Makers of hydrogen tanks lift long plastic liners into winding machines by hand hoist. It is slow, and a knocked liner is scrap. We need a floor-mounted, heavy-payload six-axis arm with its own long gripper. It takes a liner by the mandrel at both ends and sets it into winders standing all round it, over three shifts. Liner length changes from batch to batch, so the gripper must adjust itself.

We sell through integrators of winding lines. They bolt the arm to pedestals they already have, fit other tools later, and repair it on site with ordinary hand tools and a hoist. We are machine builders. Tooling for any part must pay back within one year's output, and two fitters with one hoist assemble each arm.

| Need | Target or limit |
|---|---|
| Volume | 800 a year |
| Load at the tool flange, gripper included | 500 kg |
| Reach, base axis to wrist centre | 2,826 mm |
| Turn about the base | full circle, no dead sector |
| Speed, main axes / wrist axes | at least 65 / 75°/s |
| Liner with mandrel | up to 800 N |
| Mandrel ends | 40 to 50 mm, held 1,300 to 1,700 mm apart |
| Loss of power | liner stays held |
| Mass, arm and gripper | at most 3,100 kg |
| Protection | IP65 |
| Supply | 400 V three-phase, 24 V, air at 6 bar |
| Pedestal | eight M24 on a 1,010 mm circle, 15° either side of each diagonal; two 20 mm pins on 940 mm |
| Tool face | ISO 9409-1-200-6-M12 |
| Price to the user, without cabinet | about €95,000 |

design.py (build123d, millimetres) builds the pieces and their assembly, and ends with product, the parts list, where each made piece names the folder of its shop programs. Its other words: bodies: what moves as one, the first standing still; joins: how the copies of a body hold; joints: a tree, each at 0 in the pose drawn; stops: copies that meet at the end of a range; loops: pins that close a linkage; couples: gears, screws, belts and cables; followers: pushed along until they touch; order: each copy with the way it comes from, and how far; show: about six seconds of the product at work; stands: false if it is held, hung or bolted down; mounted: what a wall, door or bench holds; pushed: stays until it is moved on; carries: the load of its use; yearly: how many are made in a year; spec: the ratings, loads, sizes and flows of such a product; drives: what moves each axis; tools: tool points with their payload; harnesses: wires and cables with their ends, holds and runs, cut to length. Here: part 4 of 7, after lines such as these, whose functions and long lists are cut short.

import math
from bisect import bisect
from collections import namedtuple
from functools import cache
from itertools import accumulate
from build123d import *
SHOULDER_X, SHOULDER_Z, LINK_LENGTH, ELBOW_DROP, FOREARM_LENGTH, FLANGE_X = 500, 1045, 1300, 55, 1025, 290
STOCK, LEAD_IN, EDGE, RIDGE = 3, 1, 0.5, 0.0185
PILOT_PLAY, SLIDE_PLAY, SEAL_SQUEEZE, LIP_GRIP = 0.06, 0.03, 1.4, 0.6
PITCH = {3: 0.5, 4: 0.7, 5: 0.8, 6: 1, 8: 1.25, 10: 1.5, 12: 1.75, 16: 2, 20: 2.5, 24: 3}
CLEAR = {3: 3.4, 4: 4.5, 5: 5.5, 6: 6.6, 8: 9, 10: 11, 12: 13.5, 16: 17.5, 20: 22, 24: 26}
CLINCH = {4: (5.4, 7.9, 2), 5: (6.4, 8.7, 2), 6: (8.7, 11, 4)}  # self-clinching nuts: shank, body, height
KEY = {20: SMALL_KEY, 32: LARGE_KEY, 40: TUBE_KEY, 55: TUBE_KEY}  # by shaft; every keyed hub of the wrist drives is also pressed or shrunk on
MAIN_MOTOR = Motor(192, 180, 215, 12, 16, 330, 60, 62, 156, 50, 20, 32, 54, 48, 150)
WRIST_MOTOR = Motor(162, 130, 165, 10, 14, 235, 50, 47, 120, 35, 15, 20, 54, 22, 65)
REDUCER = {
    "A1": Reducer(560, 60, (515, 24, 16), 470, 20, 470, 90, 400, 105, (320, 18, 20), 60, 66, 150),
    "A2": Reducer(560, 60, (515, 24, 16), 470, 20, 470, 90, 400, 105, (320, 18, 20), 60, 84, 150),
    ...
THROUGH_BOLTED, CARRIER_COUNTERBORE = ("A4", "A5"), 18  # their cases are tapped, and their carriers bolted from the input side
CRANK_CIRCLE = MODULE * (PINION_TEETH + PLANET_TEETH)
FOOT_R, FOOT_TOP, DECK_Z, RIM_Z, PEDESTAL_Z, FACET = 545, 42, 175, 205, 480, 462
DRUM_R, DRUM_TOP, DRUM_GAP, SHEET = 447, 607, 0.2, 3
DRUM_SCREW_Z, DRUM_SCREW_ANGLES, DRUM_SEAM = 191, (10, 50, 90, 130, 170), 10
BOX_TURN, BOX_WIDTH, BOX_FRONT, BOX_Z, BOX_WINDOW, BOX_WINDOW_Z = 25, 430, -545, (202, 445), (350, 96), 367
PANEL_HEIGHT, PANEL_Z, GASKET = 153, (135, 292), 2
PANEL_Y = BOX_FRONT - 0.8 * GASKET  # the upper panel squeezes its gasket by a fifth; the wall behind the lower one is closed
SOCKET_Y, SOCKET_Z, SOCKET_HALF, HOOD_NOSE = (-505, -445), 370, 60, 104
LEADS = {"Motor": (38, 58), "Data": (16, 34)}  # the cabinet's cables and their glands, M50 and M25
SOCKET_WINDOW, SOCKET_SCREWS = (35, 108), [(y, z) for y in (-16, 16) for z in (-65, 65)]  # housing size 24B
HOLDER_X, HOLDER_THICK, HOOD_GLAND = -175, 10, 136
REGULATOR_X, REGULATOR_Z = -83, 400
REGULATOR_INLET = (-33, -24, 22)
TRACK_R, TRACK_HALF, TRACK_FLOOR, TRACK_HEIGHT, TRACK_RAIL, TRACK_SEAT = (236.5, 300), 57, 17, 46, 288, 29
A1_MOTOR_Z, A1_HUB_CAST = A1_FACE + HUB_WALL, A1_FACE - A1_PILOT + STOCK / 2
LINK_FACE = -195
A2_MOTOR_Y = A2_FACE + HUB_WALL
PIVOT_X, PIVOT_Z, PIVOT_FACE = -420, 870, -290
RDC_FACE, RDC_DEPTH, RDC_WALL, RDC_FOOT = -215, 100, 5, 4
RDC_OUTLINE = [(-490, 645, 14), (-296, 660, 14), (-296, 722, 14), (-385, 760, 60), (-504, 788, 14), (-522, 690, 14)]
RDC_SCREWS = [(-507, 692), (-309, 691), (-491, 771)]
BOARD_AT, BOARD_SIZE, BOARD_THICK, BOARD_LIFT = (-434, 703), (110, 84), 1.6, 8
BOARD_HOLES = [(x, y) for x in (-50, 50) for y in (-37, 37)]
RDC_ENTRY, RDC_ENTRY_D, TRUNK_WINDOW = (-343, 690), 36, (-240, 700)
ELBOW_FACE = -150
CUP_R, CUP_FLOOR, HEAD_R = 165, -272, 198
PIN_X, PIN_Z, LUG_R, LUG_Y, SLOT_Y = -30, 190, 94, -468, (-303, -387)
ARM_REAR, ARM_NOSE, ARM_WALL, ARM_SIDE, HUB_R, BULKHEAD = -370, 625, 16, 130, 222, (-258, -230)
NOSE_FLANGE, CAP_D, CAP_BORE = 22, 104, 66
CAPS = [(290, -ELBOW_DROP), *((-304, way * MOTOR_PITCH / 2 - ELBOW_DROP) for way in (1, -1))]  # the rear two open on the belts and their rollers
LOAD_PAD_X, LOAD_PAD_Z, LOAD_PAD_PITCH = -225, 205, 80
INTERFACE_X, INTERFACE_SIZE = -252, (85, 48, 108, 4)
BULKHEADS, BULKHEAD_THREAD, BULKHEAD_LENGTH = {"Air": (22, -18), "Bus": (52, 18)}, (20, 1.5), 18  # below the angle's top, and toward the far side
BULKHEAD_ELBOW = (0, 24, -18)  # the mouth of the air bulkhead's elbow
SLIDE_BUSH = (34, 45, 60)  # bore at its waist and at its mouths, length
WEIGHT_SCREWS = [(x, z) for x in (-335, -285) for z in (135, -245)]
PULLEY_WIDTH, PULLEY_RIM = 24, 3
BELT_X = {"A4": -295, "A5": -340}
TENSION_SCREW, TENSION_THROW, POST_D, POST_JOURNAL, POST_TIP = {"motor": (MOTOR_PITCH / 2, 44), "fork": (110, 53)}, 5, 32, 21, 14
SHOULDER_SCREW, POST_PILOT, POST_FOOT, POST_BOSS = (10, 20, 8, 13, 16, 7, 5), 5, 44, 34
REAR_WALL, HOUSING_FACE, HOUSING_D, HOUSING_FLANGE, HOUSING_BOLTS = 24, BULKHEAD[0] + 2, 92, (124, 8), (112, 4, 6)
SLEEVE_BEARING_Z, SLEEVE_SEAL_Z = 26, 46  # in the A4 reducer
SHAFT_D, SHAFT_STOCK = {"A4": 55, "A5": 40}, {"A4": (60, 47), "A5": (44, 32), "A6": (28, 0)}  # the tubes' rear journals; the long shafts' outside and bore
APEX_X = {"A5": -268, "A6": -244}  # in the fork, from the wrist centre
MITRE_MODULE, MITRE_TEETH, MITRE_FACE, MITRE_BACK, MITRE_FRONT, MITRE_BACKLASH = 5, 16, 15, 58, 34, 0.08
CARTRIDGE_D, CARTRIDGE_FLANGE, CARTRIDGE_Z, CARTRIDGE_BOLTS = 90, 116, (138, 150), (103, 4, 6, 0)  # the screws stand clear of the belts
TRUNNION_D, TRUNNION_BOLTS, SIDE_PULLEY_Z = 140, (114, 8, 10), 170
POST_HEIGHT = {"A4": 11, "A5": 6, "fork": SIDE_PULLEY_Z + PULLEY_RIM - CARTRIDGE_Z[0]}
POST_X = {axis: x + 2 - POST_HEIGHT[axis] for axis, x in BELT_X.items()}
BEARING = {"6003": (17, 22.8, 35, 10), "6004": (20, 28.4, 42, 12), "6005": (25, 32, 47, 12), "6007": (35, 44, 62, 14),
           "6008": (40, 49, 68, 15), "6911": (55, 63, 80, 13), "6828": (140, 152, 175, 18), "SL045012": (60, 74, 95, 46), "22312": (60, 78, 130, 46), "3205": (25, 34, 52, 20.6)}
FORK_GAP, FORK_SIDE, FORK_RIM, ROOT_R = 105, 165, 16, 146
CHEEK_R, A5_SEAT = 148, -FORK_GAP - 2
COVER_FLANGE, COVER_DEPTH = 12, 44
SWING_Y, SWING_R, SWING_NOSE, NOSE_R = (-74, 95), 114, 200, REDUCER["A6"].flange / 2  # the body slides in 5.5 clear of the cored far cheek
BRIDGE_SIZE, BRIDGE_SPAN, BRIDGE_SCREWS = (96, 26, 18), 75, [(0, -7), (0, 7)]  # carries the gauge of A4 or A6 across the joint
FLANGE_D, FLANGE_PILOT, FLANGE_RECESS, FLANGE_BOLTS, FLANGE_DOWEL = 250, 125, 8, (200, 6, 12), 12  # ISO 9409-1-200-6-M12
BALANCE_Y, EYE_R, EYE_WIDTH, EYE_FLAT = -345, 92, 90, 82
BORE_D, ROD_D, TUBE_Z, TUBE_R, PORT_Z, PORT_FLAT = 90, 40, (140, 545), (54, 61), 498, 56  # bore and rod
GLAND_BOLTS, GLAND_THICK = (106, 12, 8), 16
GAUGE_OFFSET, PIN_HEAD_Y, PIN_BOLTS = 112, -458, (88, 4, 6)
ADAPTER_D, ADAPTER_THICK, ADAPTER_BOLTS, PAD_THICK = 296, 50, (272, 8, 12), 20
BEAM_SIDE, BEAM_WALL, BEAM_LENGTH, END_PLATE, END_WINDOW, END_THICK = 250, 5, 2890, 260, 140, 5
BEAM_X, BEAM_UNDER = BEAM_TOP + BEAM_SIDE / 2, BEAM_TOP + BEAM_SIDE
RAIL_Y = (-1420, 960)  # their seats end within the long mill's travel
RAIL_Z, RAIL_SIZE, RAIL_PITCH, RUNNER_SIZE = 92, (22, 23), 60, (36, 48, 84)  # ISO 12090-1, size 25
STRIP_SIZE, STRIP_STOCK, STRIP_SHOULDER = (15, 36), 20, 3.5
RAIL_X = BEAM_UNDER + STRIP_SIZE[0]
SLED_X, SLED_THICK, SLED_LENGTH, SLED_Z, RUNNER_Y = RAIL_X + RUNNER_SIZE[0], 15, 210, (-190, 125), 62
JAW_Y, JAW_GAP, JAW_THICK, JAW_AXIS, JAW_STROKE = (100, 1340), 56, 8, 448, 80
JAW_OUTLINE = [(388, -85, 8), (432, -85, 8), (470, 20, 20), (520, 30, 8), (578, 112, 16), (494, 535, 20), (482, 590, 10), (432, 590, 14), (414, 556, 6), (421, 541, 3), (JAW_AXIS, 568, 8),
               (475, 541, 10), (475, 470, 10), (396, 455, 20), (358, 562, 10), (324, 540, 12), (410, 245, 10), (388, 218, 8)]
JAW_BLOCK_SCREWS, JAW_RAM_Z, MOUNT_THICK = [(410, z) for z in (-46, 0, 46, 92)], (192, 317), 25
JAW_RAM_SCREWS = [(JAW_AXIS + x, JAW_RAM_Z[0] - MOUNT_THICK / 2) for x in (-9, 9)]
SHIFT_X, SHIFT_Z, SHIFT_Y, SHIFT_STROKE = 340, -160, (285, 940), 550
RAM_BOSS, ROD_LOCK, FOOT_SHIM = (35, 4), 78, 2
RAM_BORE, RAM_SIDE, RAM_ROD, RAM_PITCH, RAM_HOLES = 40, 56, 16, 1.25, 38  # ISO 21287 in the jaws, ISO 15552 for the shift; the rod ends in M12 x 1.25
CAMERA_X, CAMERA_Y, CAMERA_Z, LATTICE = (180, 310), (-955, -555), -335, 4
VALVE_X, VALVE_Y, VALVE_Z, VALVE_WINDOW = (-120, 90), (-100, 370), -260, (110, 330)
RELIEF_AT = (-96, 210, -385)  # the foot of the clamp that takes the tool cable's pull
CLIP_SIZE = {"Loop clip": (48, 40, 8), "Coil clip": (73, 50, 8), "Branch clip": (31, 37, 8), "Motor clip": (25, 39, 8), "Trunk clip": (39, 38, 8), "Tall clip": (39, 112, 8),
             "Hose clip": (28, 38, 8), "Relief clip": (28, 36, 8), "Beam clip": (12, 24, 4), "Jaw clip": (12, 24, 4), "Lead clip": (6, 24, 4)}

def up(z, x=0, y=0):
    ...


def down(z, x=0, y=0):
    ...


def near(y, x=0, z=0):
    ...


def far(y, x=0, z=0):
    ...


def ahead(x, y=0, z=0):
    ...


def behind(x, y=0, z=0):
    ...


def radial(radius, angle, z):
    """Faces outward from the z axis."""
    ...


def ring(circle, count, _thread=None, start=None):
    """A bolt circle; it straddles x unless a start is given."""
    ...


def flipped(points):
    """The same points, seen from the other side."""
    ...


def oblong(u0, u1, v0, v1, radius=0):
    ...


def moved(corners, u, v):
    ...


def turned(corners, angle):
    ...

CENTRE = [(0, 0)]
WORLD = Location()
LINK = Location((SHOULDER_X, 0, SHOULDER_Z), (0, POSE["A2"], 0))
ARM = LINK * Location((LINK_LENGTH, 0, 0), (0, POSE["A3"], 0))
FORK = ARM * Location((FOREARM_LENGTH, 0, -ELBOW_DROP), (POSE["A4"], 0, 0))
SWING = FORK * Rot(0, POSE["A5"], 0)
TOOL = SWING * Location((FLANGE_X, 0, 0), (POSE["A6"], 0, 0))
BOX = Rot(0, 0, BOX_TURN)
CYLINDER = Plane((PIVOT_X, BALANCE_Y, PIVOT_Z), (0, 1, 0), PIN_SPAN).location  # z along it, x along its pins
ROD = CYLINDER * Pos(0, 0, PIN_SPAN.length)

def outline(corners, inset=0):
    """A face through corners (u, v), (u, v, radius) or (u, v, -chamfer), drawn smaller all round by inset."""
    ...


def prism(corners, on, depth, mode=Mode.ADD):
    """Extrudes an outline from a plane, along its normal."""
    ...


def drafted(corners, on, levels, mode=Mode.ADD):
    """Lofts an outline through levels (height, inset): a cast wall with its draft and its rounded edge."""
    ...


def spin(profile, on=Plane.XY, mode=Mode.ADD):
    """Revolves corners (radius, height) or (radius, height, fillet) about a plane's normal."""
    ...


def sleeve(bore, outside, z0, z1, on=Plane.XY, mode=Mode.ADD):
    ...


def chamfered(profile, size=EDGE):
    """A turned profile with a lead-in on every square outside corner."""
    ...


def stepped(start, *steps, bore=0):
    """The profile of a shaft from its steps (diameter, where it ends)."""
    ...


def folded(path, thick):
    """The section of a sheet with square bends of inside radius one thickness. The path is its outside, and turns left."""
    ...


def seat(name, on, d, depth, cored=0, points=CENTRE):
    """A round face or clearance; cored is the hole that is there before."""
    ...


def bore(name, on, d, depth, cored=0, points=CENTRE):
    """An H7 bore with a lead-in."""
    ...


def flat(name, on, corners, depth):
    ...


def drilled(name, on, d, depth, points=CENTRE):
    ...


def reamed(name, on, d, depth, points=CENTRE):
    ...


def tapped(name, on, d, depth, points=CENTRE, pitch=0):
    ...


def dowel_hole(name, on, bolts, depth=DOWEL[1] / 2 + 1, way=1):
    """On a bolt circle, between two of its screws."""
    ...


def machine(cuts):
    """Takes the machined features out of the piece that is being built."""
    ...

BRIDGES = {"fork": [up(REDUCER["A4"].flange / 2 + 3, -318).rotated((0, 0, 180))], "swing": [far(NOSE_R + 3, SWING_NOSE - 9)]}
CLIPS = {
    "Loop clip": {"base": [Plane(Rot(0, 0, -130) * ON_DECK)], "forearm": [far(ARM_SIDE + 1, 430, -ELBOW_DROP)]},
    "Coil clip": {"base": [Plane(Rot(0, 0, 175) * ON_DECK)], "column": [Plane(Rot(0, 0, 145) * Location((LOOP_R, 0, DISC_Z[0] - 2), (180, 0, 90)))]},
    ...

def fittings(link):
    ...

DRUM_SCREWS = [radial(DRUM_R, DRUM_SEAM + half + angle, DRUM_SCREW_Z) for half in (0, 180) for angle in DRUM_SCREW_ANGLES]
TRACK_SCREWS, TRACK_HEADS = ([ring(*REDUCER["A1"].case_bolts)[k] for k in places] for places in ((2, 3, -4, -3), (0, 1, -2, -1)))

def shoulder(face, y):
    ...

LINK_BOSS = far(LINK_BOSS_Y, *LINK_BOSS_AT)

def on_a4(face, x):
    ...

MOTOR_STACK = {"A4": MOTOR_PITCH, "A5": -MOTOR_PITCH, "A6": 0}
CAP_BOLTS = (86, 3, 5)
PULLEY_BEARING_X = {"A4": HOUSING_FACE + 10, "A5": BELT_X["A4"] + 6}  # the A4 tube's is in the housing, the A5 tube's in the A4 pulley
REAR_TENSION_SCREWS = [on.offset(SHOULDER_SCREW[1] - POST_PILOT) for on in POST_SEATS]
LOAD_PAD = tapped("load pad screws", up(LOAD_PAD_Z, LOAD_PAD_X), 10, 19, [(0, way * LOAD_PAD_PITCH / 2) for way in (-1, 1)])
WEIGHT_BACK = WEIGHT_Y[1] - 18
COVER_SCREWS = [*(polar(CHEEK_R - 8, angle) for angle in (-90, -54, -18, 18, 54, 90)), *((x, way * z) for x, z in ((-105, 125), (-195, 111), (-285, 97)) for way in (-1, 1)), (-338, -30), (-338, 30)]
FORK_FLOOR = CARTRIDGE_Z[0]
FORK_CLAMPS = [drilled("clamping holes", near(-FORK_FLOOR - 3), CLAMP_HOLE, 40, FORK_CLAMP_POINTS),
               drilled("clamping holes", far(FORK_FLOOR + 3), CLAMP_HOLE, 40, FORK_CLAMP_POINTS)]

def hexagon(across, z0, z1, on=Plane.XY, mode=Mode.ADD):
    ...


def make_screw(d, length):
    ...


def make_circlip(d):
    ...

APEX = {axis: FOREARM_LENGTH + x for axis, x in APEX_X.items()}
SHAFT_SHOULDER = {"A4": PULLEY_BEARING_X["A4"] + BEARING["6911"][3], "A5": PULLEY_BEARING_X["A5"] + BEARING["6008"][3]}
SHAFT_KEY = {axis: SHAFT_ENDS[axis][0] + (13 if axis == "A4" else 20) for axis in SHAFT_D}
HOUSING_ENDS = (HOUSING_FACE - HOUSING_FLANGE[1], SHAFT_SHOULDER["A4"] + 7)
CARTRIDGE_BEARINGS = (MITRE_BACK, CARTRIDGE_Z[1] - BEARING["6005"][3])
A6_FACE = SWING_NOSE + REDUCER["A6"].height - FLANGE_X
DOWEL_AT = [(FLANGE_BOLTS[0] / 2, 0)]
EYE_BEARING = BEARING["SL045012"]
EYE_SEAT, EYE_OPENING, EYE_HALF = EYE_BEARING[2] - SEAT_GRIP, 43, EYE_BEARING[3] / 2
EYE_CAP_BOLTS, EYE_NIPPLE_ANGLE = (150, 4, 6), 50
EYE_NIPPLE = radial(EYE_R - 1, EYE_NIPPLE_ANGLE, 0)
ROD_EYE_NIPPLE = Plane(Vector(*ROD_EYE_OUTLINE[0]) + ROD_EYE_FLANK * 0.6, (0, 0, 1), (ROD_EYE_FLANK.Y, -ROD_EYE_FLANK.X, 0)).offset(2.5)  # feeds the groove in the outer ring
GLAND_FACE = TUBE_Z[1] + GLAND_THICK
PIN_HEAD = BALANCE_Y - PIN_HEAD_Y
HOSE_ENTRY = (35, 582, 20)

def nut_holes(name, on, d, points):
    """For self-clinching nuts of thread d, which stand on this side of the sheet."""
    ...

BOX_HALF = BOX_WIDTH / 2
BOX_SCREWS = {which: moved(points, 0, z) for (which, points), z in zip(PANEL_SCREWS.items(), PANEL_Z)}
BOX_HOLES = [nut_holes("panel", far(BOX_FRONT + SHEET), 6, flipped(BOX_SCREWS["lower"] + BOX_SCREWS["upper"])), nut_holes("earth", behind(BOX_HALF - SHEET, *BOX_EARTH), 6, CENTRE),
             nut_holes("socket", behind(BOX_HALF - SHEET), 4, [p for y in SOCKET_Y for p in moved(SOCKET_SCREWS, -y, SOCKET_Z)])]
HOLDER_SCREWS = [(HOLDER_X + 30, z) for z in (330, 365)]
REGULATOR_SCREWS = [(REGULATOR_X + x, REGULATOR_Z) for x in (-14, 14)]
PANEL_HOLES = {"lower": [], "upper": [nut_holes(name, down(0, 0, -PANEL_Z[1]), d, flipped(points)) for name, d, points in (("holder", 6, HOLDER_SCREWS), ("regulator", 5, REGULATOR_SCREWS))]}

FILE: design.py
@cache
def make_base_socket():
    """Bulkhead housing with its insert."""
    with BuildPart() as socket:
        prism(oblong(-23, 23, -70, 70, 5), Plane.XY, 5)
        prism(oblong(-21.5, 21.5, -SOCKET_HALF, SOCKET_HALF, 4), up(5), 45)
        prism(oblong(-16, 16, -52, 52, 2), down(0), 12)
        prism(oblong(-17, 17, -53, 53, 2), up(30), 20, Mode.SUBTRACT)
        for y in (-SOCKET_HALF, SOCKET_HALF):  # the hood's levers latch here
            prism(oblong(-16, 16, y - 1, y + 1), up(15), 5.05, Mode.SUBTRACT)
        machine([drilled("screw holes", up(5), CLEAR[4], 5, SOCKET_SCREWS)])
    return socket.part


@cache
def make_base_plug(which):
    """The hood of a cabinet cable, with its locking levers and a gland that points down."""
    half = SOCKET_HALF + 2
    with BuildPart() as hood:
        prism([(-half, 50), (half, 50), (half, 154, 22), (-half, 168, 8)], ahead(-22), 44)
        prism(oblong(-16.95, 16.95, -52.95, 52.95, 2), up(31), 19)
        for way in (-1, 1):
            prism([(way * (SOCKET_HALF + y), z) for y, z in ((0.1, 16), (-0.5, 19), (-0.5, 20), (0.1, 20), (0.1, 68), (9, 68), (9, 54), (2, 50), (2, 16))], ahead(-15), 30)
        spin(stepped(half - 20, (LEADS[which][1], HOOD_NOSE - 18), (LEADS[which][1] - 6, HOOD_NOSE)), near(0, 0, HOOD_GLAND))
    return hood.part


def make_entry_seal():
    with BuildPart() as seal:
        spin(stepped(-14, (RDC_ENTRY_D + 2 * SEAL_SQUEEZE, 0), (RDC_ENTRY_D + 4, 2), bore=17.5))
    return seal.part


def make_grommet():
    with BuildPart() as grommet:
        spin(stepped(-2, (24, 0), (HOSE_ENTRY[2], SHEET), (24, SHEET + 2), bore=10.2))
    return grommet.part

def make_air_regulator():
    with BuildPart() as regulator:
        prism(oblong(-22, 22, -20, 20, 4), Plane.XY, 42)
        spin([(0, -92), (6, -92), (6, -80), (18, -80, 12), (18, -20), (15, -20), (15, 54, 4), (0, 54)], far(0, 0, 22))
        sleeve(0, 16, REGULATOR_INLET[0] - 8, 30, ahead(0, 8, 22))
        sleeve(0, 14, 0, 8 - REGULATOR_INLET[1], far(REGULATOR_INLET[1], REGULATOR_INLET[0], 22))  # the elbow in its inlet port
        machine([drilled("screw holes", up(42), CLEAR[5], 42, moved(REGULATOR_SCREWS, -REGULATOR_X, -REGULATOR_Z))])
    return regulator.part


# ---------------------------------------------------------------- Dress pack
# The angle: x runs down its upright, y along its foot, z toward the viewer
INTERFACE_PATH = [(0, 0), (INTERFACE_SIZE[0], 0), INTERFACE_SIZE[:2]]
INTERFACE_HOLES = [drilled("bulkhead holes", far(INTERFACE_SIZE[3]), BULKHEAD_THREAD[0] + 0.5, INTERFACE_SIZE[3], list(BULKHEADS.values())),
                   drilled("screw holes", ahead(INTERFACE_SIZE[0]), CLEAR[10], INTERFACE_SIZE[3], moved(LOAD_PAD.points, LOAD_PAD_X - INTERFACE_X, 0))]


def make_interface_bracket():
    _, _, width, thick = INTERFACE_SIZE
    with BuildPart() as bracket:
        prism(folded(INTERFACE_PATH, thick), up(-width / 2), width)
        machine(INTERFACE_HOLES)
    return bracket.part


def make_bulkhead(which):
    """Its collar lies behind the angle, on z = 0."""
    with BuildPart() as bulkhead:
        spin(chamfered(stepped(-BULKHEAD_LENGTH - 10 * (which == "Air"), (18 if which == "Air" else 12, 0), (BULKHEAD_THREAD[0], BULKHEAD_LENGTH))))
        hexagon(24, -6, 0)
        if which == "Air":
            sleeve(0, 16, 0, BULKHEAD_ELBOW[1], far(0, 0, BULKHEAD_ELBOW[2]))
    return bulkhead.part


@cache
def make_bulkhead_nut():
    with BuildPart() as nut:
        hexagon(24, 0, 6)
        sleeve(0, BULKHEAD_THREAD[0], 0, 6, mode=Mode.SUBTRACT)
    return nut.part


def make_slide_bush():
    """Both mouths flare like a trumpet's, so that the conduit runs in and out on a wide curve."""
    waist, mouth, length = SLIDE_BUSH
    outside = CLIP_SIZE["Loop clip"][0]
    with BuildPart() as bush:
        with BuildSketch(Plane.XZ):
            with BuildLine():
                flare = ThreePointArc((mouth / 2, -length / 2), (waist / 2, 0), (mouth / 2, length / 2))
                Polyline(flare @ 1, (outside / 2, length / 2), (outside / 2, -length / 2), flare @ 0)
            make_face()
        revolve(axis=Axis.Z)
    return bush.part


# ---------------------------------------------------------------- Resolver box and board
RESOLVER_BOX_CUTS = [flat("joint face", down(0), flipped(oblong(-526, -292, 641, 794)), STOCK), drilled("screw holes", down(0), CLEAR[6], RDC_FOOT + 4, flipped(RDC_SCREWS)),
                     seat("screw faces", up(RDC_FOOT), 11, 2, points=RDC_SCREWS)]


def resolver_box_recesses(levels):
    for point, outward in zip(RDC_SCREWS, (190, 0, 122)):
        drafted(moved(turned(oblong(-6.5, 40, -7, 7, 6), outward), *point), Plane.XY, levels, Mode.SUBTRACT)


@cache
def resolver_box_outside():
    with BuildPart() as casting:
        drafted(RDC_OUTLINE, Plane.XY, [(-STOCK, -2), (RDC_DEPTH - 4, 0), (RDC_DEPTH, 2)])
        resolver_box_recesses([(RDC_FOOT + 1.6, 0), (RDC_DEPTH + 1, -1.8)])
    return casting.part


@cache
def resolver_box_hollow():
    with BuildPart() as core:
        drafted(RDC_OUTLINE, Plane.XY, [(-30, RDC_WALL - 1), (-STOCK, RDC_WALL - 2), (RDC_DEPTH - RDC_WALL, RDC_WALL)])
        resolver_box_recesses([(-31, -4.4), (RDC_DEPTH, -6.8)])
    return core.part


def make_resolver_box():
    with BuildPart() as box:
        add(resolver_box_outside())
        add(resolver_box_hollow(), mode=Mode.SUBTRACT)
        machine(RESOLVER_BOX_CUTS)
    return box.part


def make_resolver_board():
    with BuildPart() as board:
        with BuildSketch():
            Rectangle(*BOARD_SIZE)
            with Locations(*BOARD_HOLES):
                Circle(1.6, mode=Mode.SUBTRACT)
        extrude(amount=BOARD_THICK)
    return board.part


@cache
def make_board_pillar():
    with BuildPart() as pillar:
        hexagon(5.5, 0, BOARD_LIFT)
        sleeve(0, 3, -6, 0)
        sleeve(0, 3, 2, BOARD_LIFT, mode=Mode.SUBTRACT)
    return pillar.part


# ---------------------------------------------------------------- Gripper
# The adapter is steel, so that its six M12 take their full 65 kN each: they hold 5.9 kN m by friction, against the 4.25 kN m of A6
ADAPTER_RIM, PAD_BORE = 22, 80
ADAPTER = chamfered([(0, 2 - FLANGE_RECESS), (FLANGE_PILOT / 2 - PILOT_PLAY / 2, 2 - FLANGE_RECESS), (FLANGE_PILOT / 2 - PILOT_PLAY / 2, 0), (116, 0), (116, ADAPTER_THICK - ADAPTER_RIM),
                     (ADAPTER_D / 2, ADAPTER_THICK - ADAPTER_RIM), (ADAPTER_D / 2, ADAPTER_THICK), ((PAD_BORE - PILOT_PLAY) / 2, ADAPTER_THICK),
                     ((PAD_BORE - PILOT_PLAY) / 2, ADAPTER_THICK + 6), (0, ADAPTER_THICK + 6)], LEAD_IN)
ADAPTER_CUTS = [drilled("flange screw holes", up(ADAPTER_THICK), CLEAR[12], ADAPTER_THICK + 1, ring(*FLANGE_BOLTS)),
                seat("counterbores", up(30), 20, ADAPTER_THICK - 30, cored=CLEAR[12], points=ring(*FLANGE_BOLTS)),
                drilled("beam screw holes", up(ADAPTER_THICK), CLEAR[12], ADAPTER_RIM + 1, ring(*ADAPTER_BOLTS)), reamed("dowel hole", down(0), FLANGE_DOWEL, 14, DOWEL_AT),
                dowel_hole("beam", up(ADAPTER_THICK), ADAPTER_BOLTS)]


def make_adapter():
    with BuildPart() as adapter:
        spin(ADAPTER)
        machine(ADAPTER_CUTS)
    return adapter.part


def make_beam():
    with BuildPart() as beam:
        with BuildSketch(near(0, BEAM_X)):
            RectangleRounded(BEAM_SIDE, BEAM_SIDE, 2 * BEAM_WALL)
            RectangleRounded(BEAM_SIDE - 2 * BEAM_WALL, BEAM_SIDE - 2 * BEAM_WALL, BEAM_WALL, mode=Mode.SUBTRACT)
        extrude(amount=BEAM_LENGTH / 2, both=True)
        machine(fittings("flange"))
    return beam.part


BEAM_PAD_TAPS = [tapped("adapter screws", up(PAD_THICK), 12, PAD_THICK + 4, ring(*ADAPTER_BOLTS))]
BEAM_PAD_CUTS = [bore("pilot", down(8), PAD_BORE, 8, cored=PAD_BORE - 6), dowel_hole("adapter", down(0), ADAPTER_BOLTS)]


def beam_pad_blank():
    with BuildSketch() as blank:
        Circle(ADAPTER_D / 2 + 22)
        Circle(PAD_BORE / 2 - 2, mode=Mode.SUBTRACT)
    return blank.face()


def make_beam_pad():
    blank = beam_pad_blank()
    with BuildPart() as pad:
        extrude(blank, PAD_THICK)
        machine(BEAM_PAD_TAPS + BEAM_PAD_CUTS)
    return pad.part


@cache
def make_end_plate():
    with BuildPart() as plate:
        with BuildSketch():
            RectangleRounded(END_PLATE, END_PLATE, 16)
            RectangleRounded(END_WINDOW, END_WINDOW, 10, mode=Mode.SUBTRACT)
        extrude(amount=END_THICK)
    return plate.part


RAIL_SCREWS = [(y, 0) for y in range(RAIL_Y[0] + RAIL_PITCH // 3, RAIL_Y[1], RAIL_PITCH)]
STRIP_CUTS = [*(flat(name, ahead(x), oblong(RAIL_Y[0] - 22, RAIL_Y[1] + 22, *across, 10), STRIP_STOCK - x)
                for name, x, across in (("shoulder", STRIP_SIZE[0] + STRIP_SHOULDER, (-28, -6)), ("rail seat", STRIP_SIZE[0], (-RAIL_SIZE[1] / 2, 22)))),
              tapped("rail screws", ahead(STRIP_SIZE[0]), 6, 10, RAIL_SCREWS)]


@cache
def make_rail_strip():
    """Both strips get their seat, the shoulder that the rail is pushed against and their threads in one set-up, on the welded beam."""
    with BuildPart() as strip:
        prism(oblong(0, STRIP_STOCK, -STRIP_SIZE[1] / 2, STRIP_SIZE[1] / 2), near(RAIL_Y[1]), RAIL_Y[1] - RAIL_Y[0])
        machine(STRIP_CUTS)
    return strip.part


def rail_section():
    high, half = RAIL_SIZE[0], RAIL_SIZE[1] / 2
    side = [(0, half), (8, half), (11, half - 3), (14, half - 3), (17, half), (high, half)]
    return side + flipped(side)[::-1]


@cache
def make_rail():
    with BuildPart() as rail:
        prism(rail_section(), near(RAIL_Y[1]), RAIL_Y[1] - RAIL_Y[0])
        machine([drilled("screw holes", ahead(RAIL_SIZE[0]), 7, RAIL_SIZE[0], RAIL_SCREWS), drilled("counterbores", ahead(RAIL_SIZE[0]), 11, 9, RAIL_SCREWS)])
    return rail.part


RUNNER_SCREWS = [(y, z) for y in (-17.5, 17.5) for z in (-17.5, 17.5)]
RUNNERS = [(y, z) for z in (-RAIL_Z, RAIL_Z) for y in (-RUNNER_Y, RUNNER_Y)]
SLED_SCREWS = [p for runner in RUNNERS for p in moved(RUNNER_SCREWS, *runner)]


@cache
def make_runner():
    high, wide, long = RUNNER_SIZE
    with BuildPart() as runner:
        with BuildSketch(near(0)):
            add(outline(oblong(6, high, -wide / 2, wide / 2, 2)))
            add(outline(rail_section(), -0.03), mode=Mode.SUBTRACT)
        extrude(amount=long / 2, both=True)
        machine([drilled("tapped holes", ahead(high), 6, 11, RUNNER_SCREWS)])
    return runner.part


RISER_SIZE = (SLED_X - BEAM_UNDER, 190, 50)
RISER_TAPS = [tapped("sled screws", ahead(RISER_SIZE[0]), 6, 12, [p for y in (-RUNNER_Y, RUNNER_Y) for p in moved(RUNNER_SCREWS, y, 0)])]


@cache
def make_jaw_riser():
    with BuildPart() as riser:
        Box(*RISER_SIZE, align=(Align.MIN, Align.CENTER, Align.CENTER))
        machine(RISER_TAPS)
    return riser.part


BLOCK_BOLTS = [(y, z) for y in (-14, 14) for z in (-25, 25)]
LUG_BOLTS = [(80, SHIFT_Z + z) for z in (-16, 16)]


@cache
def make_sled():
    with BuildPart() as sled:
        prism(oblong(-SLED_LENGTH / 2, SLED_LENGTH / 2, *SLED_Z, 10), Plane.XY, SLED_THICK)
        machine(SLED_CUTS)
    return sled.part


SLED_CUTS = [drilled("runner screw holes", up(SLED_THICK), CLEAR[6], SLED_THICK + 1, SLED_SCREWS), drilled("block screw holes", up(SLED_THICK), CLEAR[12], SLED_THICK + 1, BLOCK_BOLTS),
             drilled("lug screw holes", up(SLED_THICK), CLEAR[8], SLED_THICK + 1, LUG_BOLTS)]
SLED_UNDER = SLED_X + SLED_THICK
JAW_BLOCK = ((SLED_UNDER, -JAW_GAP / 2, -70), (SLED_UNDER + 45, JAW_GAP / 2, 120))
JAW_BLOCK_CUTS = [tapped("sled screws", behind(SLED_UNDER), 12, 26, BLOCK_BOLTS), tapped("near cheek screws", near(-JAW_GAP / 2), 10, 20, JAW_BLOCK_SCREWS),
                  tapped("far cheek screws", far(JAW_GAP / 2), 10, 20, flipped(JAW_BLOCK_SCREWS))]
DRIVE_LUG = ((SHIFT_X - 16, 70, SHIFT_Z - 26), (SLED_X, 90, SHIFT_Z + 26))
DRIVE_LUG_CUTS = [tapped("rod thread", far(90, SHIFT_X, SHIFT_Z), 12, 24, pitch=RAM_PITCH), tapped("sled screws", ahead(SLED_X), 8, 16, LUG_BOLTS)]


def block(low, high):
    with Locations(low):
        Box(*(b - a for a, b in zip(low, high)), align=Align.MIN)


@cache
def make_jaw_block():
    with BuildPart() as spacer:
        block(*JAW_BLOCK)
        machine(JAW_BLOCK_CUTS)
    return spacer.part


def make_drive_lug():
    with BuildPart() as lug:
        block(*DRIVE_LUG)
        machine(DRIVE_LUG_CUTS)
    return lug.part


JAW_CLIP_HOLE = tapped("cable clip", up(JAW_THICK), CLIP_SIZE["Jaw clip"][2], JAW_THICK + 2, [(495, 90)])


@cache
def make_jaw_cheek():
    with BuildPart() as cheek:
        with BuildSketch():
            add(outline(JAW_OUTLINE))
            with Locations((500, 130), (490, 205)):
                Circle(22, mode=Mode.SUBTRACT)
            with Locations((492, 420)):
                SlotOverall(60, 18, rotation=100, mode=Mode.SUBTRACT)
            with Locations((376, 436)):
                SlotOverall(50, 16, rotation=104, mode=Mode.SUBTRACT)
        extrude(amount=JAW_THICK)
        machine([drilled("block screw holes", up(JAW_THICK), CLEAR[10], JAW_THICK, JAW_BLOCK_SCREWS), drilled("cylinder screw holes", up(JAW_THICK), CLEAR[8], JAW_THICK, JAW_RAM_SCREWS),
                 JAW_CLIP_HOLE])
    return cheek.part


JAW_PAD = chamfered([(0, 0), (20, 0), (20, 34), (16, 40), (0, 40)], LEAD_IN)
JAW_PAD_CUTS = [tapped("rod thread", down(0), 12, 22, pitch=RAM_PITCH)]


@cache
def make_jaw_pad():
    with BuildPart() as pad:
        spin(JAW_PAD)
        machine(JAW_PAD_CUTS)
    return pad.part


# Air cylinders: z runs from the rear face to the rod. Each has a position sensor in its slot and a spring-applied rod lock on its nose
RAM_LENGTH = {"jaw": JAW_RAM_Z[1] - JAW_RAM_Z[0], "shift": SHIFT_Y[1] - SHIFT_Y[0]}
RAM_NECK = {"jaw": ROD_LOCK + 12, "shift": SHIFT_Y[0] - JAW_Y[0] - DRIVE_LUG[1][1]}
RAM_SCREWS = [(x * RAM_HOLES / 2, y * RAM_HOLES / 2) for x in (-1, 1) for y in (-1, 1)]
RAM_TAPS = {which: [drilled("tapped holes", on, 6, 14, RAM_SCREWS) for on in (down(0), up(length))] for which, length in RAM_LENGTH.items()}
JAW_PORTS = {"a": (RAM_SIDE / 2 + 12, 0, 4), "b": (RAM_SIDE / 2 + 26, 0, 106), "sensor": (RAM_SIDE / 2 + 4, 14, 40), "lock": (RAM_SIDE / 2 + 22, -16, RAM_LENGTH["jaw"] + 50)}
LOCK_PORT = (-44, 0, RAM_LENGTH["shift"] + 56)
JAW_MOUNT = ((JAW_AXIS - RAM_SIDE / 2, -JAW_GAP / 2, JAW_RAM_Z[0] - MOUNT_THICK), (JAW_AXIS + RAM_SIDE / 2, JAW_GAP / 2, JAW_RAM_Z[0]))
JAW_MOUNT_CUTS = [drilled("cylinder screw holes", up(JAW_RAM_Z[0], JAW_AXIS), CLEAR[6], MOUNT_THICK + 1, RAM_SCREWS),
                  tapped("near cheek screws", near(-JAW_GAP / 2), 8, 20, JAW_RAM_SCREWS), tapped("far cheek screws", far(JAW_GAP / 2), 8, 20, flipped(JAW_RAM_SCREWS))]


@cache
def make_cylinder_mount():
    with BuildPart() as mount:
        block(*JAW_MOUNT)
        machine(JAW_MOUNT_CUTS)
    return mount.part


@cache
def make_air_cylinder(which):
    half, length = RAM_SIDE / 2 - 0.75, RAM_LENGTH[which]
    with BuildPart() as barrel:
        prism(oblong(-half, half, -half, half, 4), Plane.XY, length)
        if which == "jaw":  # three elbows and the sensor point to the rear
            sleeve(0, RAM_BOSS[0], length - 5, length + ROD_LOCK)
            for name, (x, y, z) in JAW_PORTS.items():
                prism(oblong(0 if name == "lock" else half, x + 5, y - 5, y + 5), up(z), 50 if name == "sensor" else 16)
        else:
            sleeve(0, RAM_BOSS[0], -RAM_BOSS[1], length + ROD_LOCK)
            sleeve(0, 24, LOCK_PORT[0], 0, ahead(0, 0, LOCK_PORT[2]))
        spin(stepped(15, (RAM_BORE, 35 + (JAW_STROKE if which == "jaw" else SHIFT_STROKE)), (RAM_ROD + 0.1, length + ROD_LOCK)), mode=Mode.SUBTRACT)
        machine(RAM_TAPS[which])
    return barrel.part


@cache
def make_air_rod(which):
    tip = RAM_LENGTH[which] + RAM_NECK[which]
    with BuildPart() as rod:
        spin(stepped(15, (RAM_BORE - 0.1, 35), (RAM_ROD, tip), (12, tip + 18)))
    return rod.part


FOOT_HOLES = [drilled("screw holes", up(JAW_THICK), 7, JAW_THICK + 1, RAM_SCREWS[:2])]


@cache
def make_cylinder_foot():
    """Stands on the beam's rear face. Like the standard's foot MS1, it takes the cylinder's boss in a half round, and two of its screws."""
    with BuildPart() as foot:
        with BuildSketch():
            add(outline([(-110, -SHIFT_Z - BEAM_SIDE / 2), (-110, 20, 8), (-34, -32, 10), (-4, -32, 3), (-4, -SHIFT_Z - BEAM_SIDE / 2, 3)]))
            Circle(RAM_BOSS[0] / 2 + 0.25, mode=Mode.SUBTRACT)
        extrude(amount=JAW_THICK)
        machine(FOOT_HOLES)
    return foot.part


def braced(u0, u1, v0, v1, web=12):
    """The four openings round a cross of bracing."""
    corners = [(u0, v0), (u1, v0), (u1, v1), (u0, v1)]
    return [outline([(*p, 4 + web / 2) for p in (corners[k - 1], corners[k], ((u0 + u1) / 2, (v0 + v1) / 2))], web / 2) for k in range(4)]


# The camera bracket and its floor: x along the beam, y forward, z down
CAMERA_PATH = [(CAMERA_Y[0], -BEAM_SIDE / 2), (CAMERA_Y[0], CAMERA_Z), (CAMERA_Y[1], CAMERA_Z), (CAMERA_Y[1], -BEAM_SIDE / 2)]
CAMERA_BAYS = (CAMERA_Z + 14, (CAMERA_Z - BEAM_SIDE / 2) / 2 + 4, -BEAM_SIDE / 2 - 6)
CAMERA_AT = (CAMERA_Y[0] + 75, sum(CAMERA_X) / 2)
CAMERA_SCREWS = [(u, v) for u in (-55, 55) for v in (-35, 35)]
CAMERA_HOLES = [nut_holes("camera", far(CAMERA_Z + LATTICE, *CAMERA_AT), 6, CAMERA_SCREWS)]


def make_camera_bracket():
    with BuildPart() as bracket:
        prism(folded(CAMERA_PATH, LATTICE), up(CAMERA_X[0]), CAMERA_X[1] - CAMERA_X[0])
        with BuildSketch(ahead(CAMERA_Y[0])):
            for start, end in zip(CAMERA_BAYS, CAMERA_BAYS[1:]):
                add(braced(start, end, CAMERA_X[0] + 8, CAMERA_X[1] - 8))
        extrude(amount=CAMERA_Y[1] - CAMERA_Y[0], mode=Mode.SUBTRACT)
        machine(CAMERA_HOLES)
    return bracket.part


def make_camera_floor():
    bays = [CAMERA_Y[0] + 14 + k * 124 for k in range(4)]
    with BuildPart() as floor:
        with BuildSketch():
            add(outline(oblong(CAMERA_Y[0] + LATTICE, CAMERA_Y[1] - LATTICE, CAMERA_Z + LATTICE, -BEAM_SIDE / 2, 5), 0.1))
            for start, end in zip(bays, bays[1:]):
                add(braced(start, end, CAMERA_Z + 14, -BEAM_SIDE / 2 - 10), mode=Mode.SUBTRACT)
        extrude(amount=LATTICE)
    return floor.part


def make_camera():
    with BuildPart() as camera:
        drafted(oblong(-72, 72, -72, 72, 10), Plane.XY, [(0, 0), (42, 0), (48, 6)])
        for x in (-36, 36):
            sleeve(0, 34, 72, 80, far(0, x, 22))
        machine([drilled("screw holes", up(48), CLEAR[6], 48, CAMERA_SCREWS), drilled("counterbores", up(48), 11, 38, CAMERA_SCREWS)])
    return camera.part


# The valve bracket: x and y are the gripper's x and z, z runs against its y
VALVE_PATH = [(VALVE_X[0], VALVE_Z), (VALVE_X[1], VALVE_Z), (VALVE_X[1], -BEAM_SIDE / 2)]
VALVE_AT = (VALVE_X[0] + 80, sum(VALVE_Y) / 2)
VALVE_SCREWS = [(u, v) for u in (-45, 45) for v in (-205, 205)]
VALVE_FACE = far(VALVE_Z + END_THICK, VALVE_AT[0], -VALVE_AT[1])
VALVE_HOLES = [nut_holes("valve", near(VALVE_Z, VALVE_AT[0], -VALVE_AT[1]), 6, VALVE_SCREWS)]


def make_valve_bracket():
    with BuildPart() as bracket:
        prism(folded(VALVE_PATH, END_THICK), up(-VALVE_Y[1]), VALVE_Y[1] - VALVE_Y[0])
        with BuildSketch(VALVE_FACE):
            RectangleRounded(*VALVE_WINDOW, 8)
        extrude(amount=-END_THICK, mode=Mode.SUBTRACT)
        machine(VALVE_HOLES)
    return bracket.part


RELIEF_TAPS = [tapped("cable clip", up(JAW_THICK), CLIP_SIZE["Relief clip"][2], JAW_THICK + 3)]


def make_relief_arm():
    """Stands on the valve bracket; x runs from the clamp to its foot."""
    with BuildPart() as arm:
        prism([(-15, -15, 8), (VALVE_Z - RELIEF_AT[2], -20), (VALVE_Z - RELIEF_AT[2], 20), (-15, 15, 8)], Plane.XY, JAW_THICK)
        machine(RELIEF_TAPS)
    return arm.part


def make_valve_terminal():
    with BuildPart() as terminal:
        prism(oblong(-70, 70, -220, 220, 6), Plane.XY, 10)
        prism(oblong(-66, 66, -190, 190, 6), up(10), 52)
        with BuildSketch(up(62)):  # solenoid valves
            with GridLocations(0, 50, 1, 6):
                RectangleRounded(110, 42, 3)
        extrude(amount=14)
        machine([drilled("screw holes", up(10), CLEAR[6], 10, VALVE_SCREWS)])
    return terminal.part


# ---------------------------------------------------------------- Places of the pieces
def at(frame, on, points=CENTRE):
    return [frame * on.location * Pos(*point) for point in points]


def place(frame, on):
    return frame * on.location


def key_at(frame, d, z):
    return frame * Pos(d / 2 - KEY[d].in_shaft, 0, z)


OVER = Rot(180, 0, 0)
FRAME = {"base": WORLD, "column": WORLD, "link": LINK, "forearm": ARM, "fork": FORK, "swing": SWING, "flange": TOOL}
MAIN, WRIST = ("A1", "A2", "A3"), ("A4", "A5", "A6")
GEAR_AT = {"A1": place(WORLD, up(PEDESTAL_Z)), "A2": place(LINK, far(LINK_FACE)), "A3": place(ARM, near(ELBOW_FACE)), "A4": place(ARM, on_a4(ahead, ARM_NOSE)),
           "A5": place(FORK, far(A5_SEAT)), "A6": place(SWING, ahead(SWING_NOSE))}
CARRIER_AT = {"A1": GEAR_AT["A1"], "A2": place(WORLD, shoulder(far, LINK_FACE)), "A3": place(LINK, near(ELBOW_FACE, LINK_LENGTH)), "A4": place(FORK, ahead(ARM_NOSE - FOREARM_LENGTH)),
              "A5": place(SWING, far(A5_SEAT)), "A6": place(TOOL, ahead(SWING_NOSE - FLANGE_X))}
CRANKS_AT = {axis: at(CARRIER_AT[axis], Plane.XY, ring(CRANK_CIRCLE, 3, start=0)) for axis in MAIN}
HALF_TOOTH = Rot(0, 0, 180 / MITRE_TEETH)
SHAFT_AT = {"A4": place(ARM, on_a4(ahead, 0)), **{axis: place(FORK, ahead(-FOREARM_LENGTH)) * HALF_TOOTH for axis in APEX}}
SHAFT_KEY_AT = {axis: key_at(SHAFT_AT[axis], d, SHAFT_KEY[axis]) for axis, d in SHAFT_D.items()}
JACKSHAFT_AT = {axis: place(ARM, ahead(0, 0, MOTOR_STACK[axis] - ELBOW_DROP)) for axis in BELT_X}
ROTOR_AT = {"A1": place(WORLD, up(A1_MOTOR_Z)), "A2": place(WORLD, shoulder(far, A2_MOTOR_Y)), "A3": place(LINK, far(ARM_SIDE, LINK_LENGTH)),
            **{axis: frame * Pos(0, 0, ARM_REAR) * OVER for axis, frame in {**JACKSHAFT_AT, "A6": SHAFT_AT["A6"]}.items()}}
MOTOR_AT = {"A1": ROTOR_AT["A1"] * Rot(0, 0, 180), "A2": ROTOR_AT["A2"] * Rot(0, 0, 180), "A3": place(ARM, far(ARM_SIDE)) * Rot(0, 0, -90),
            **{axis: place(ARM, behind(ARM_REAR, 0, z - ELBOW_DROP)) * Rot(0, 0, 180) for axis, z in MOTOR_STACK.items()}}
# The four countershafts: A5's and A6's in the fork, A6's input shaft and its cross shaft in the swing body
CARTRIDGE_AT = [place(FORK, near(0, APEX_X["A5"])), place(FORK, far(0, APEX_X["A6"])), place(SWING, ahead(0)), place(SWING, far(0))]
COUNTER_AT = [*CARTRIDGE_AT[:3], CARTRIDGE_AT[3] * HALF_TOOTH]
SIDE_BELT = Pos(0, 0, SIDE_PULLEY_Z + PULLEY_RIM / 2)
FLANGE_IN, FLANGE_OUT = Pos(0, 0, SIDE_PULLEY_Z + PULLEY_RIM), Pos(0, 0, SIDE_PULLEY_Z + PULLEY_WIDTH) * OVER
PULLEY_AT = [*(frame * Pos(0, 0, BELT_X[axis]) for axis, frame in JACKSHAFT_AT.items()),
             COUNTER_AT[0] * FLANGE_OUT, COUNTER_AT[1] * FLANGE_IN, COUNTER_AT[3] * FLANGE_OUT, place(FORK, near(0)) * FLANGE_IN]
# The four belts, each with x along it: A4's and A5's in the forearm, A5's and A6's in the fork
BELT_AT = [*(SHAFT_AT["A4"] * Rot(0, 0, math.copysign(90, MOTOR_STACK[axis])) for axis in BELT_X), *CARTRIDGE_AT[:2]]
POSTS = ("A4", "A5", "fork", "fork")
# Both rollers in the forearm stand on its far side, so the A4 belt lies turned over
MOTOR_BELT_AT = [BELT_AT[0] * Pos(0, 0, BELT_X["A4"] + PULLEY_WIDTH) * OVER, BELT_AT[1] * Pos(0, 0, BELT_X["A5"])]
POST_AT = [*(frame * Pos(TENSION_SCREW["motor"][0] + TENSION_THROW, way * TENSION_SCREW["motor"][1], x) for frame, way, x in zip(BELT_AT, (-1, 1), POST_X.values())),
           *(frame * Pos(TENSION_THROW, 0) * Pos(*TENSION_SCREW["fork"], FORK_FLOOR) for frame in BELT_AT[2:])]
MITRE_AT = [*COUNTER_AT, SHAFT_AT["A6"] * Pos(0, 0, APEX["A6"])]
HOLLOW_MITRE = SHAFT_AT["A5"] * Pos(0, 0, APEX["A5"]) * OVER
TRACK = GEAR_AT["A1"] * Location((0, 0, REDUCER["A1"].thick), (0, 0, 180))
REAR_EYE, ROD_EYE = (frame * Plane((0, 0, 0), (0, 0, 1), (-1, 0, 0)).location for frame in (CYLINDER, ROD))
NIPPLE_AT = [place(REAR_EYE, EYE_NIPPLE), place(ROD_EYE, ROD_EYE_NIPPLE)]
PIVOT, PIN = place(WORLD, near(BALANCE_Y, PIVOT_X, PIVOT_Z)), place(LINK, near(BALANCE_Y, PIN_X, PIN_Z))
BLOCK_AT = {"upper": place(CYLINDER, far(PORT_FLAT, 0, PORT_Z)), "lower": place(CYLINDER * Rot(0, 0, 180), far(PORT_FLAT, 0, PORT_Z))}
BEARING_AT = {"6003": [frame * Pos(0, 0, BULKHEAD[0] + 3) for frame in JACKSHAFT_AT.values()], "6004": [place(FORK, ahead(APEX_X["A6"] + MITRE_BACK))],
              "6005": [frame * Pos(0, 0, z) for frame in CARTRIDGE_AT for z in CARTRIDGE_BEARINGS], "6007": [CARRIER_AT["A4"] * Pos(0, 0, SLEEVE_BEARING_Z)],
              "6911": [SHAFT_AT["A4"] * Pos(0, 0, PULLEY_BEARING_X["A4"])], "6008": [SHAFT_AT["A4"] * Pos(0, 0, PULLEY_BEARING_X["A5"])],
              "6828": [place(FORK, far(FORK_FLOOR - BEARING["6828"][3]))],
              "22312": [PIVOT * Pos(0, 0, -EYE_HALF)], "SL045012": [PIN * Pos(0, 0, -EYE_HALF)], "3205": [frame * Pos(0, 0, POST_HEIGHT[which]) for frame, which in zip(POST_AT, POSTS)]}
# Circlips: bore, the piece whose groove takes it, place
CIRCLIPS = {"Housing circlip": (80, "Shaft housing-1", SHAFT_AT["A4"] * Pos(0, 0, SHAFT_SHOULDER["A4"])), "Pulley circlip": (68, "A4 pulley-1", BEARING_AT["6008"][0] * OVER),
            "Carrier circlip": (62, "A4 reducer carrier-1", BEARING_AT["6007"][0] * Pos(0, 0, BEARING["6007"][3])), "Eye circlip": (EYE_BEARING[2], "Rod eye-1", ROD_EYE * Pos(0, 0, EYE_HALF))}
COVER_AT = [place(FORK, near(-FORK_SIDE)), place(FORK, far(FORK_SIDE))]
FLANGE = place(TOOL, ahead(0))
BOARD = place(WORLD, near(RDC_FACE - BOARD_LIFT, *BOARD_AT))
SOCKET_AT = [place(BOX, ahead(BOX_HALF, y, SOCKET_Z)) for y in SOCKET_Y]
JAWS = [TOOL * Pos(0, y, 0) for y in JAW_Y]
JAW_RAMS = [place(jaw, up(JAW_RAM_Z[0], JAW_AXIS)) for jaw in JAWS]
JAW_CLIP_AT = [place(jaw, Plane((x, -JAW_GAP / 2, z), (0, 0, 1), (0, 1, 0))) for jaw in JAWS for x, z in JAW_CLIP_HOLE.points]
SHIFT_RAM = place(TOOL, near(SHIFT_Y[1], SHIFT_X, SHIFT_Z))
CAMERA, VALVES = place(FLANGE, near(CAMERA_Z, *CAMERA_AT)), place(place(TOOL, near(0)), VALVE_FACE)
REGULATOR = place(BOX, near(PANEL_Y - SHEET, REGULATOR_X, REGULATOR_Z))
UPPER_PANEL, NEAR_DRUM = place(BOX, near(PANEL_Y, 0, PANEL_Z[1])), Rot(0, 0, DRUM_SEAM + 180)
GROMMET = place(WORLD, radial(DRUM_R, DRUM_SEAM + 180 + HOSE_ENTRY[0], HOSE_ENTRY[1]))
ENTRY_SEAL = place(WORLD, near(RDC_FACE, *RDC_ENTRY))
BOX_STUD = place(BOX, BOX_HOLES[1].on.offset(CLINCH[6][2]))
INTERFACE_TOP = LOAD_PAD_Z + INTERFACE_SIZE[0]
BULKHEAD_AT = {which: place(ARM, ahead(INTERFACE_X, y, INTERFACE_TOP - below)) * Rot(0, 0, -90) for which, (below, y) in BULKHEADS.items()}
SLIDE_BUSH_AT = place(place(ARM, CLIPS["Loop clip"]["forearm"][0]), ahead(0, 0, CLIP_SIZE["Loop clip"][1]))
BLANKS_AT = [p for cut in FORK_CLAMPS for p in at(FORK, cut.on.offset(-13), cut.points)]

# Self-clinching nuts: body, the sheet that they are pressed into, thread, places
NUTS = {name: (body, sheet, d, [p for cut in cuts for p in at(frame, cut.on, cut.points)]) for name, body, sheet, d, frame, cuts in (
    ("Box nut", "base", "Connector box-1", 6, BOX, BOX_HOLES[:2]), ("Socket nut", "base", "Connector box-1", 4, BOX, BOX_HOLES[2:]),
    *((f"{what} nut", "base", "Upper panel-1", d, UPPER_PANEL, [cut]) for what, d, cut in zip(("Holder", "Regulator"), (6, 5), PANEL_HOLES["upper"])),
    ("Camera nut", "flange", "Camera bracket-1", 6, FLANGE, CAMERA_HOLES), ("Valve nut", "flange", "Valve bracket-1", 6, place(TOOL, near(0)), VALVE_HOLES))}

# Socket cap screws, grade 12.9, at half their torque with the head on aluminium and 70% with the thread in it; each reducer's bolt circles hold its peak torque by friction.
# All screws, studs and rod ends are set in thread locker, and the flat joints of covers, caps and the wrist motors in liquid gasket. Body, thread, length, places
SCREWS = {
    "A1 case screw": ("base", 16, 90, at(TRACK, up(0), [p for p in ring(*REDUCER["A1"].case_bolts) if p not in TRACK_SCREWS])),
    "Track screw": ("base", 16, 120, at(TRACK, up(TRACK_SEAT), TRACK_SCREWS)),
    "A1 carrier screw": ("column", 20, 80, at(WORLD, up(A1_MOTOR_Z), ring(*REDUCER["A1"].out_bolts))),
    "A2 case screw": ("link", 16, 90, at(GEAR_AT["A2"], up(REDUCER["A2"].thick), ring(*REDUCER["A2"].case_bolts))),
    "A2 carrier screw": ("column", 20, 80, at(WORLD, shoulder(far, A2_MOTOR_Y), ring(*REDUCER["A2"].out_bolts))),
    "A3 case screw": ("forearm", 12, 70, at(GEAR_AT["A3"], up(REDUCER["A3"].thick), ring(*REDUCER["A3"].case_bolts))),

    "A3 carrier screw": ("link", 16, 60, at(LINK, near(CUP_FLOOR, LINK_LENGTH), ring(*REDUCER["A3"].out_bolts))),
    "A4 case screw": ("forearm", 10, 45, at(GEAR_AT["A4"], down(-NOSE_FLANGE), ring(*REDUCER["A4"].case_bolts))),
    "A4 carrier screw": ("fork", 12, 130, at(CARRIER_AT["A4"], down(CARRIER_COUNTERBORE - REDUCER["A4"].sunk), ring(*REDUCER["A4"].out_bolts))),
    "A5 case screw": ("fork", 10, 50, at(FORK, near(-FORK_FLOOR), ring(*REDUCER["A5"].case_bolts))),
    "A5 carrier screw": ("swing", 12, 100, at(CARRIER_AT["A5"], down(CARRIER_COUNTERBORE - REDUCER["A5"].sunk), ring(*REDUCER["A5"].out_bolts))),
    "A6 case screw": ("swing", 8, 35, at(GEAR_AT["A6"], up(REDUCER["A6"].thick), ring(*REDUCER["A6"].case_bolts))),
    "A6 carrier screw": ("flange", 10, 25, at(FLANGE, up(A6_FACE + 10), ring(*REDUCER["A6"].out_bolts))),
    **{f"{axis} motor screw": ("forearm" if axis == "A3" else "column", 12, 35, at(MOTOR_AT[axis], up(MAIN_MOTOR.plate), ring(MAIN_MOTOR.circle, 4))) for axis in MAIN},
    **{f"{axis} motor screw": ("forearm", 10, 35, at(MOTOR_AT[axis], up(WRIST_MOTOR.plate), ring(WRIST_MOTOR.circle, 4))) for axis in WRIST},
    "Fork cartridge screw": ("fork", 6, 25, [p for frame in CARTRIDGE_AT[:2] for p in at(frame, up(CARTRIDGE_Z[1]), ring(*CARTRIDGE_BOLTS))]),
    "Swing cartridge screw": ("swing", 6, 25, at(CARTRIDGE_AT[2], up(CARTRIDGE_Z[1]), ring(*CARTRIDGE_BOLTS))),
    "Trunnion screw": ("swing", 10, 80, at(CARTRIDGE_AT[3], up(CARTRIDGE_Z[1]), ring(*TRUNNION_BOLTS))),
    "Rear tension screw": ("forearm", SHOULDER_SCREW[2], SHOULDER_SCREW[1] + SHOULDER_SCREW[3], [place(ARM, on) for on in REAR_TENSION_SCREWS]),
    "Fork tension screw": ("fork", 6, 60, [frame * Pos(-TENSION_THROW, 0, POST_HEIGHT["fork"] + POST_JOURNAL - 6) for frame in POST_AT[2:]]),
    "Cover screw": ("fork", 6, 20, [p for frame in COVER_AT for p in at(frame, up(COVER_FLANGE - 2), COVER_SCREWS)]),
    "Cap screw": ("forearm", 5, 16, [p for cap in CAPS for p in at(ARM, far(ARM_SIDE + 7, *cap), ring(*CAP_BOLTS))]),
    "Housing screw": ("forearm", 6, 20, at(SHAFT_AT["A4"], down(HOUSING_ENDS[0]), ring(*HOUSING_BOLTS))),
    **{f"{link.title()} bridge screw": (link, 6, 25, at(FRAME[link], on.offset(BRIDGE_SIZE[2]), BRIDGE_SCREWS)) for link, (on,) in BRIDGES.items()},
    "Weight screw": ("forearm", 16, 60, at(ARM, far(WEIGHT_BACK), flipped(WEIGHT_SCREWS))),
    "Load pad screw": ("forearm", 10, 20, at(ARM, LOAD_PAD.on.offset(INTERFACE_SIZE[3]), LOAD_PAD.points)),
    "Gland screw": ("cylinder", 8, 35, at(CYLINDER, up(GLAND_FACE), ring(*GLAND_BOLTS))),
    "Eye cap screw": ("cylinder", 6, 12, at(REAR_EYE, up(EYE_WIDTH / 2 + 4), ring(*EYE_CAP_BOLTS))),
    "Pivot screw": ("column", 12, 30, at(PIVOT, up(EYE_HALF + 8))),
    "Boss screw": ("link", 10, 16, at(LINK, LINK_BOSS)),
    "Pin screw": ("link", 6, 16, at(PIN, up(PIN_HEAD + 6), ring(*PIN_BOLTS))),
    "Drum screw": ("base", 6, 12, [on.offset(SHEET).location for on in DRUM_SCREWS]),
    "Panel screw": ("base", 6, 16, at(BOX, near(BOX_FRONT - SHEET), BOX_SCREWS["lower"]) + at(BOX, near(PANEL_Y - SHEET), BOX_SCREWS["upper"])),
    "Socket screw": ("base", 4, 12, [p for frame in SOCKET_AT for p in at(frame, up(5), SOCKET_SCREWS)]),
    "Holder screw": ("base", 6, 20, at(BOX, near(PANEL_Y - SHEET - HOLDER_THICK), HOLDER_SCREWS)),
    "Regulator screw": ("base", 5, 50, at(BOX, near(PANEL_Y - SHEET - 42), REGULATOR_SCREWS)),
    "Board screw": ("column", 3, 6, at(BOARD, up(BOARD_THICK), BOARD_HOLES)),
    "Resolver box screw": ("column", 6, 16, at(WORLD, near(RDC_FACE - RDC_FOOT), RDC_SCREWS)),
    "Adapter screw": ("flange", 12, 50, at(FLANGE, up(30), ring(*FLANGE_BOLTS))),
    "Beam screw": ("flange", 12, 40, at(FLANGE, down(ADAPTER_THICK - ADAPTER_RIM), ring(*ADAPTER_BOLTS))),
    "Rail screw": ("flange", 6, 20, [p for z in (-RAIL_Z, RAIL_Z) for p in at(TOOL, ahead(RAIL_X + RAIL_SIZE[0] - 9, 0, z), RAIL_SCREWS)]),
    **{name: entry for body, jaw, which in zip(("sled", "flange"), JAWS, ("Sliding", "Fixed")) for name, entry in {
        f"{which} sled screw": (body, 6, 25, at(jaw, ahead(SLED_UNDER), SLED_SCREWS)),
        f"{which} block screw": (body, 12, 35, at(jaw, behind(SLED_X), BLOCK_BOLTS)),
        f"{which} mount screw": (body, 6, 35, at(jaw, down(JAW_MOUNT[0][2], JAW_AXIS), RAM_SCREWS)),
        **{f"{which} {what} screw": (body, d, length, at(jaw, near(-JAW_GAP / 2 - JAW_THICK), points) + at(jaw, far(JAW_GAP / 2 + JAW_THICK), flipped(points)))
           for what, d, length, points in (("cheek", 10, 25, JAW_BLOCK_SCREWS), ("cylinder", 8, 25, JAW_RAM_SCREWS))}}.items()},
    "Lug screw": ("sled", 8, 25, at(JAWS[0], ahead(SLED_UNDER), LUG_BOLTS)),
    "Foot screw": ("flange", 6, 20, [p for cut, gap in zip(RAM_TAPS["shift"], (FOOT_SHIM, 0)) for p in at(SHIFT_RAM, cut.on.offset(JAW_THICK + gap), RAM_SCREWS[:2])]),
    "Camera screw": ("flange", 6, 20, at(CAMERA, up(10), CAMERA_SCREWS)),
    "Valve screw": ("flange", 6, 20, at(VALVES, up(10), VALVE_SCREWS)),
}


def screws(name):
    _, d, length, places = SCREWS[name]
    return [p * make_screw(d, length) for p in places]


def circlip(name):
    d, _, where = CIRCLIPS[name]
    return where * make_circlip(d)


def on_links(table):
    return [place(FRAME[link], on) for link, planes in table.items() for on in planes]


# ---------------------------------------------------------------- List of pieces
ORANGE, BLACK, GREY, STEEL, BLACKENED, ALUMINIUM, RUBBER = "#ff6a1f paint", "#26272b paint", "#565458 paint", "steel", "blackened steel", "aluminium", "black rubber"
DUCTILE, A356, A6061, S235, S355, C45, CRMO, MNCR = ("ductile iron", "aluminium A356", "aluminium 6061-T6", "mild steel S235", "structural steel S355", "steel C45", "alloy steel 42CrMo4",
                                                     "case-hardening steel 16MnCr5")
MADE = {  # the iron is GJS-500-7; the aluminium castings and the 42CrMo4 bar come heat-treated
    (DUCTILE, ORANGE): ["Base frame", "Column", "Link arm", "Wrist fork", "Swing body"],
    (A356, ORANGE): ["Forearm", "Wrist cover"],
    (DUCTILE, BLACK): ["Rear weight", "Rod eye", "Gland", "Stop track"],
    (DUCTILE, STEEL): ["Piston"],
    (A356, BLACK): ["Resolver box"],
    (A6061, ORANGE): ["Inspection cap"],
    (S235, ORANGE): ["Hose holder", "Gauge bridge", "Interface bracket"],
    (S235, BLACK): ["Near drum cover", "Far drum cover", "Connector box", "Box lid", "Lower panel", "Upper panel", "Camera bracket", "Camera floor", "Relief arm"],
    (MNCR, STEEL): ["Short pinion", "Long pinion", "A5 wrist shaft", "A6 wrist shaft"],  # case-hardened and ground
    (CRMO, STEEL): ["A4 jackshaft", "A5 jackshaft", "Countershaft", "A6 input shaft", "Small pulley", "Tool flange", "Pivot pin", "Rod pin"],
    (C45, STEEL): ["A4 drive shaft", "A5 drive shaft", "A6 drive shaft", "A4 pulley", "A5 pulley", "Cartridge", "Trunnion", "Pivot washer", "Pin spacer",
                   "A4 tension post", "A5 tension post", "Fork tension post", "Shaft housing"],
    (C45, "zinc steel"): ["Adapter", "Drag stop"],
    ("rubber EPDM", RUBBER): ["Panel gasket"],
    (S355, BLACK): ["Cylinder tube", "Cylinder base", "Cylinder eye", "Eye cap", "Upper port block", "Lower port block"],
    (CRMO, "chrome"): ["Piston rod"],
    (A6061, ALUMINIUM): ["Sled", "Jaw block", "Cylinder mount", "Drive lug", "Jaw pad"],
    (S235, "#c8cace paint"): ["Beam pad"],
    (S235, GREY): ["Beam", "End plate", "Rail strip", "Jaw riser", "Jaw cheek", "Cylinder foot"],
    (S235, "#b9b2a6 paint"): ["Valve bracket"],
    ("FR4", "green plastic"): ["Resolver board"],
}


def xyz(vector):
    return [round(value, 4) + 0.0 for value in vector]


def spot(frame, *local):
    return xyz((frame * Pos(*local or (0, 0, 0))).position)


def heading(frame, *local):
    return xyz((frame * Pos(*local or (0, 0, 1))).position - frame.position)


def bought(name, finish=STEEL, kg=None, **more):
    return {"bought": name, "finish": finish, **({"grams": round(1000 * kg)} if kg else {}), **more}


def thread(d, z0, z1, pitch=0, male=True):
    """A thread on the piece's own z axis."""
    return {"male": male, "d": d, "pitch": pitch or PITCH[d], "from": [0, 0, z0], "to": [0, 0, z1]}


def tapped_holes(*cuts):
    return [{"male": False, "d": cut.d, "pitch": cut.pitch or PITCH[cut.d], "from": spot(p), "to": spot(p, 0, 0, -cut.depth)} for cut in cuts for p in at(WORLD, cut.on, cut.points)]
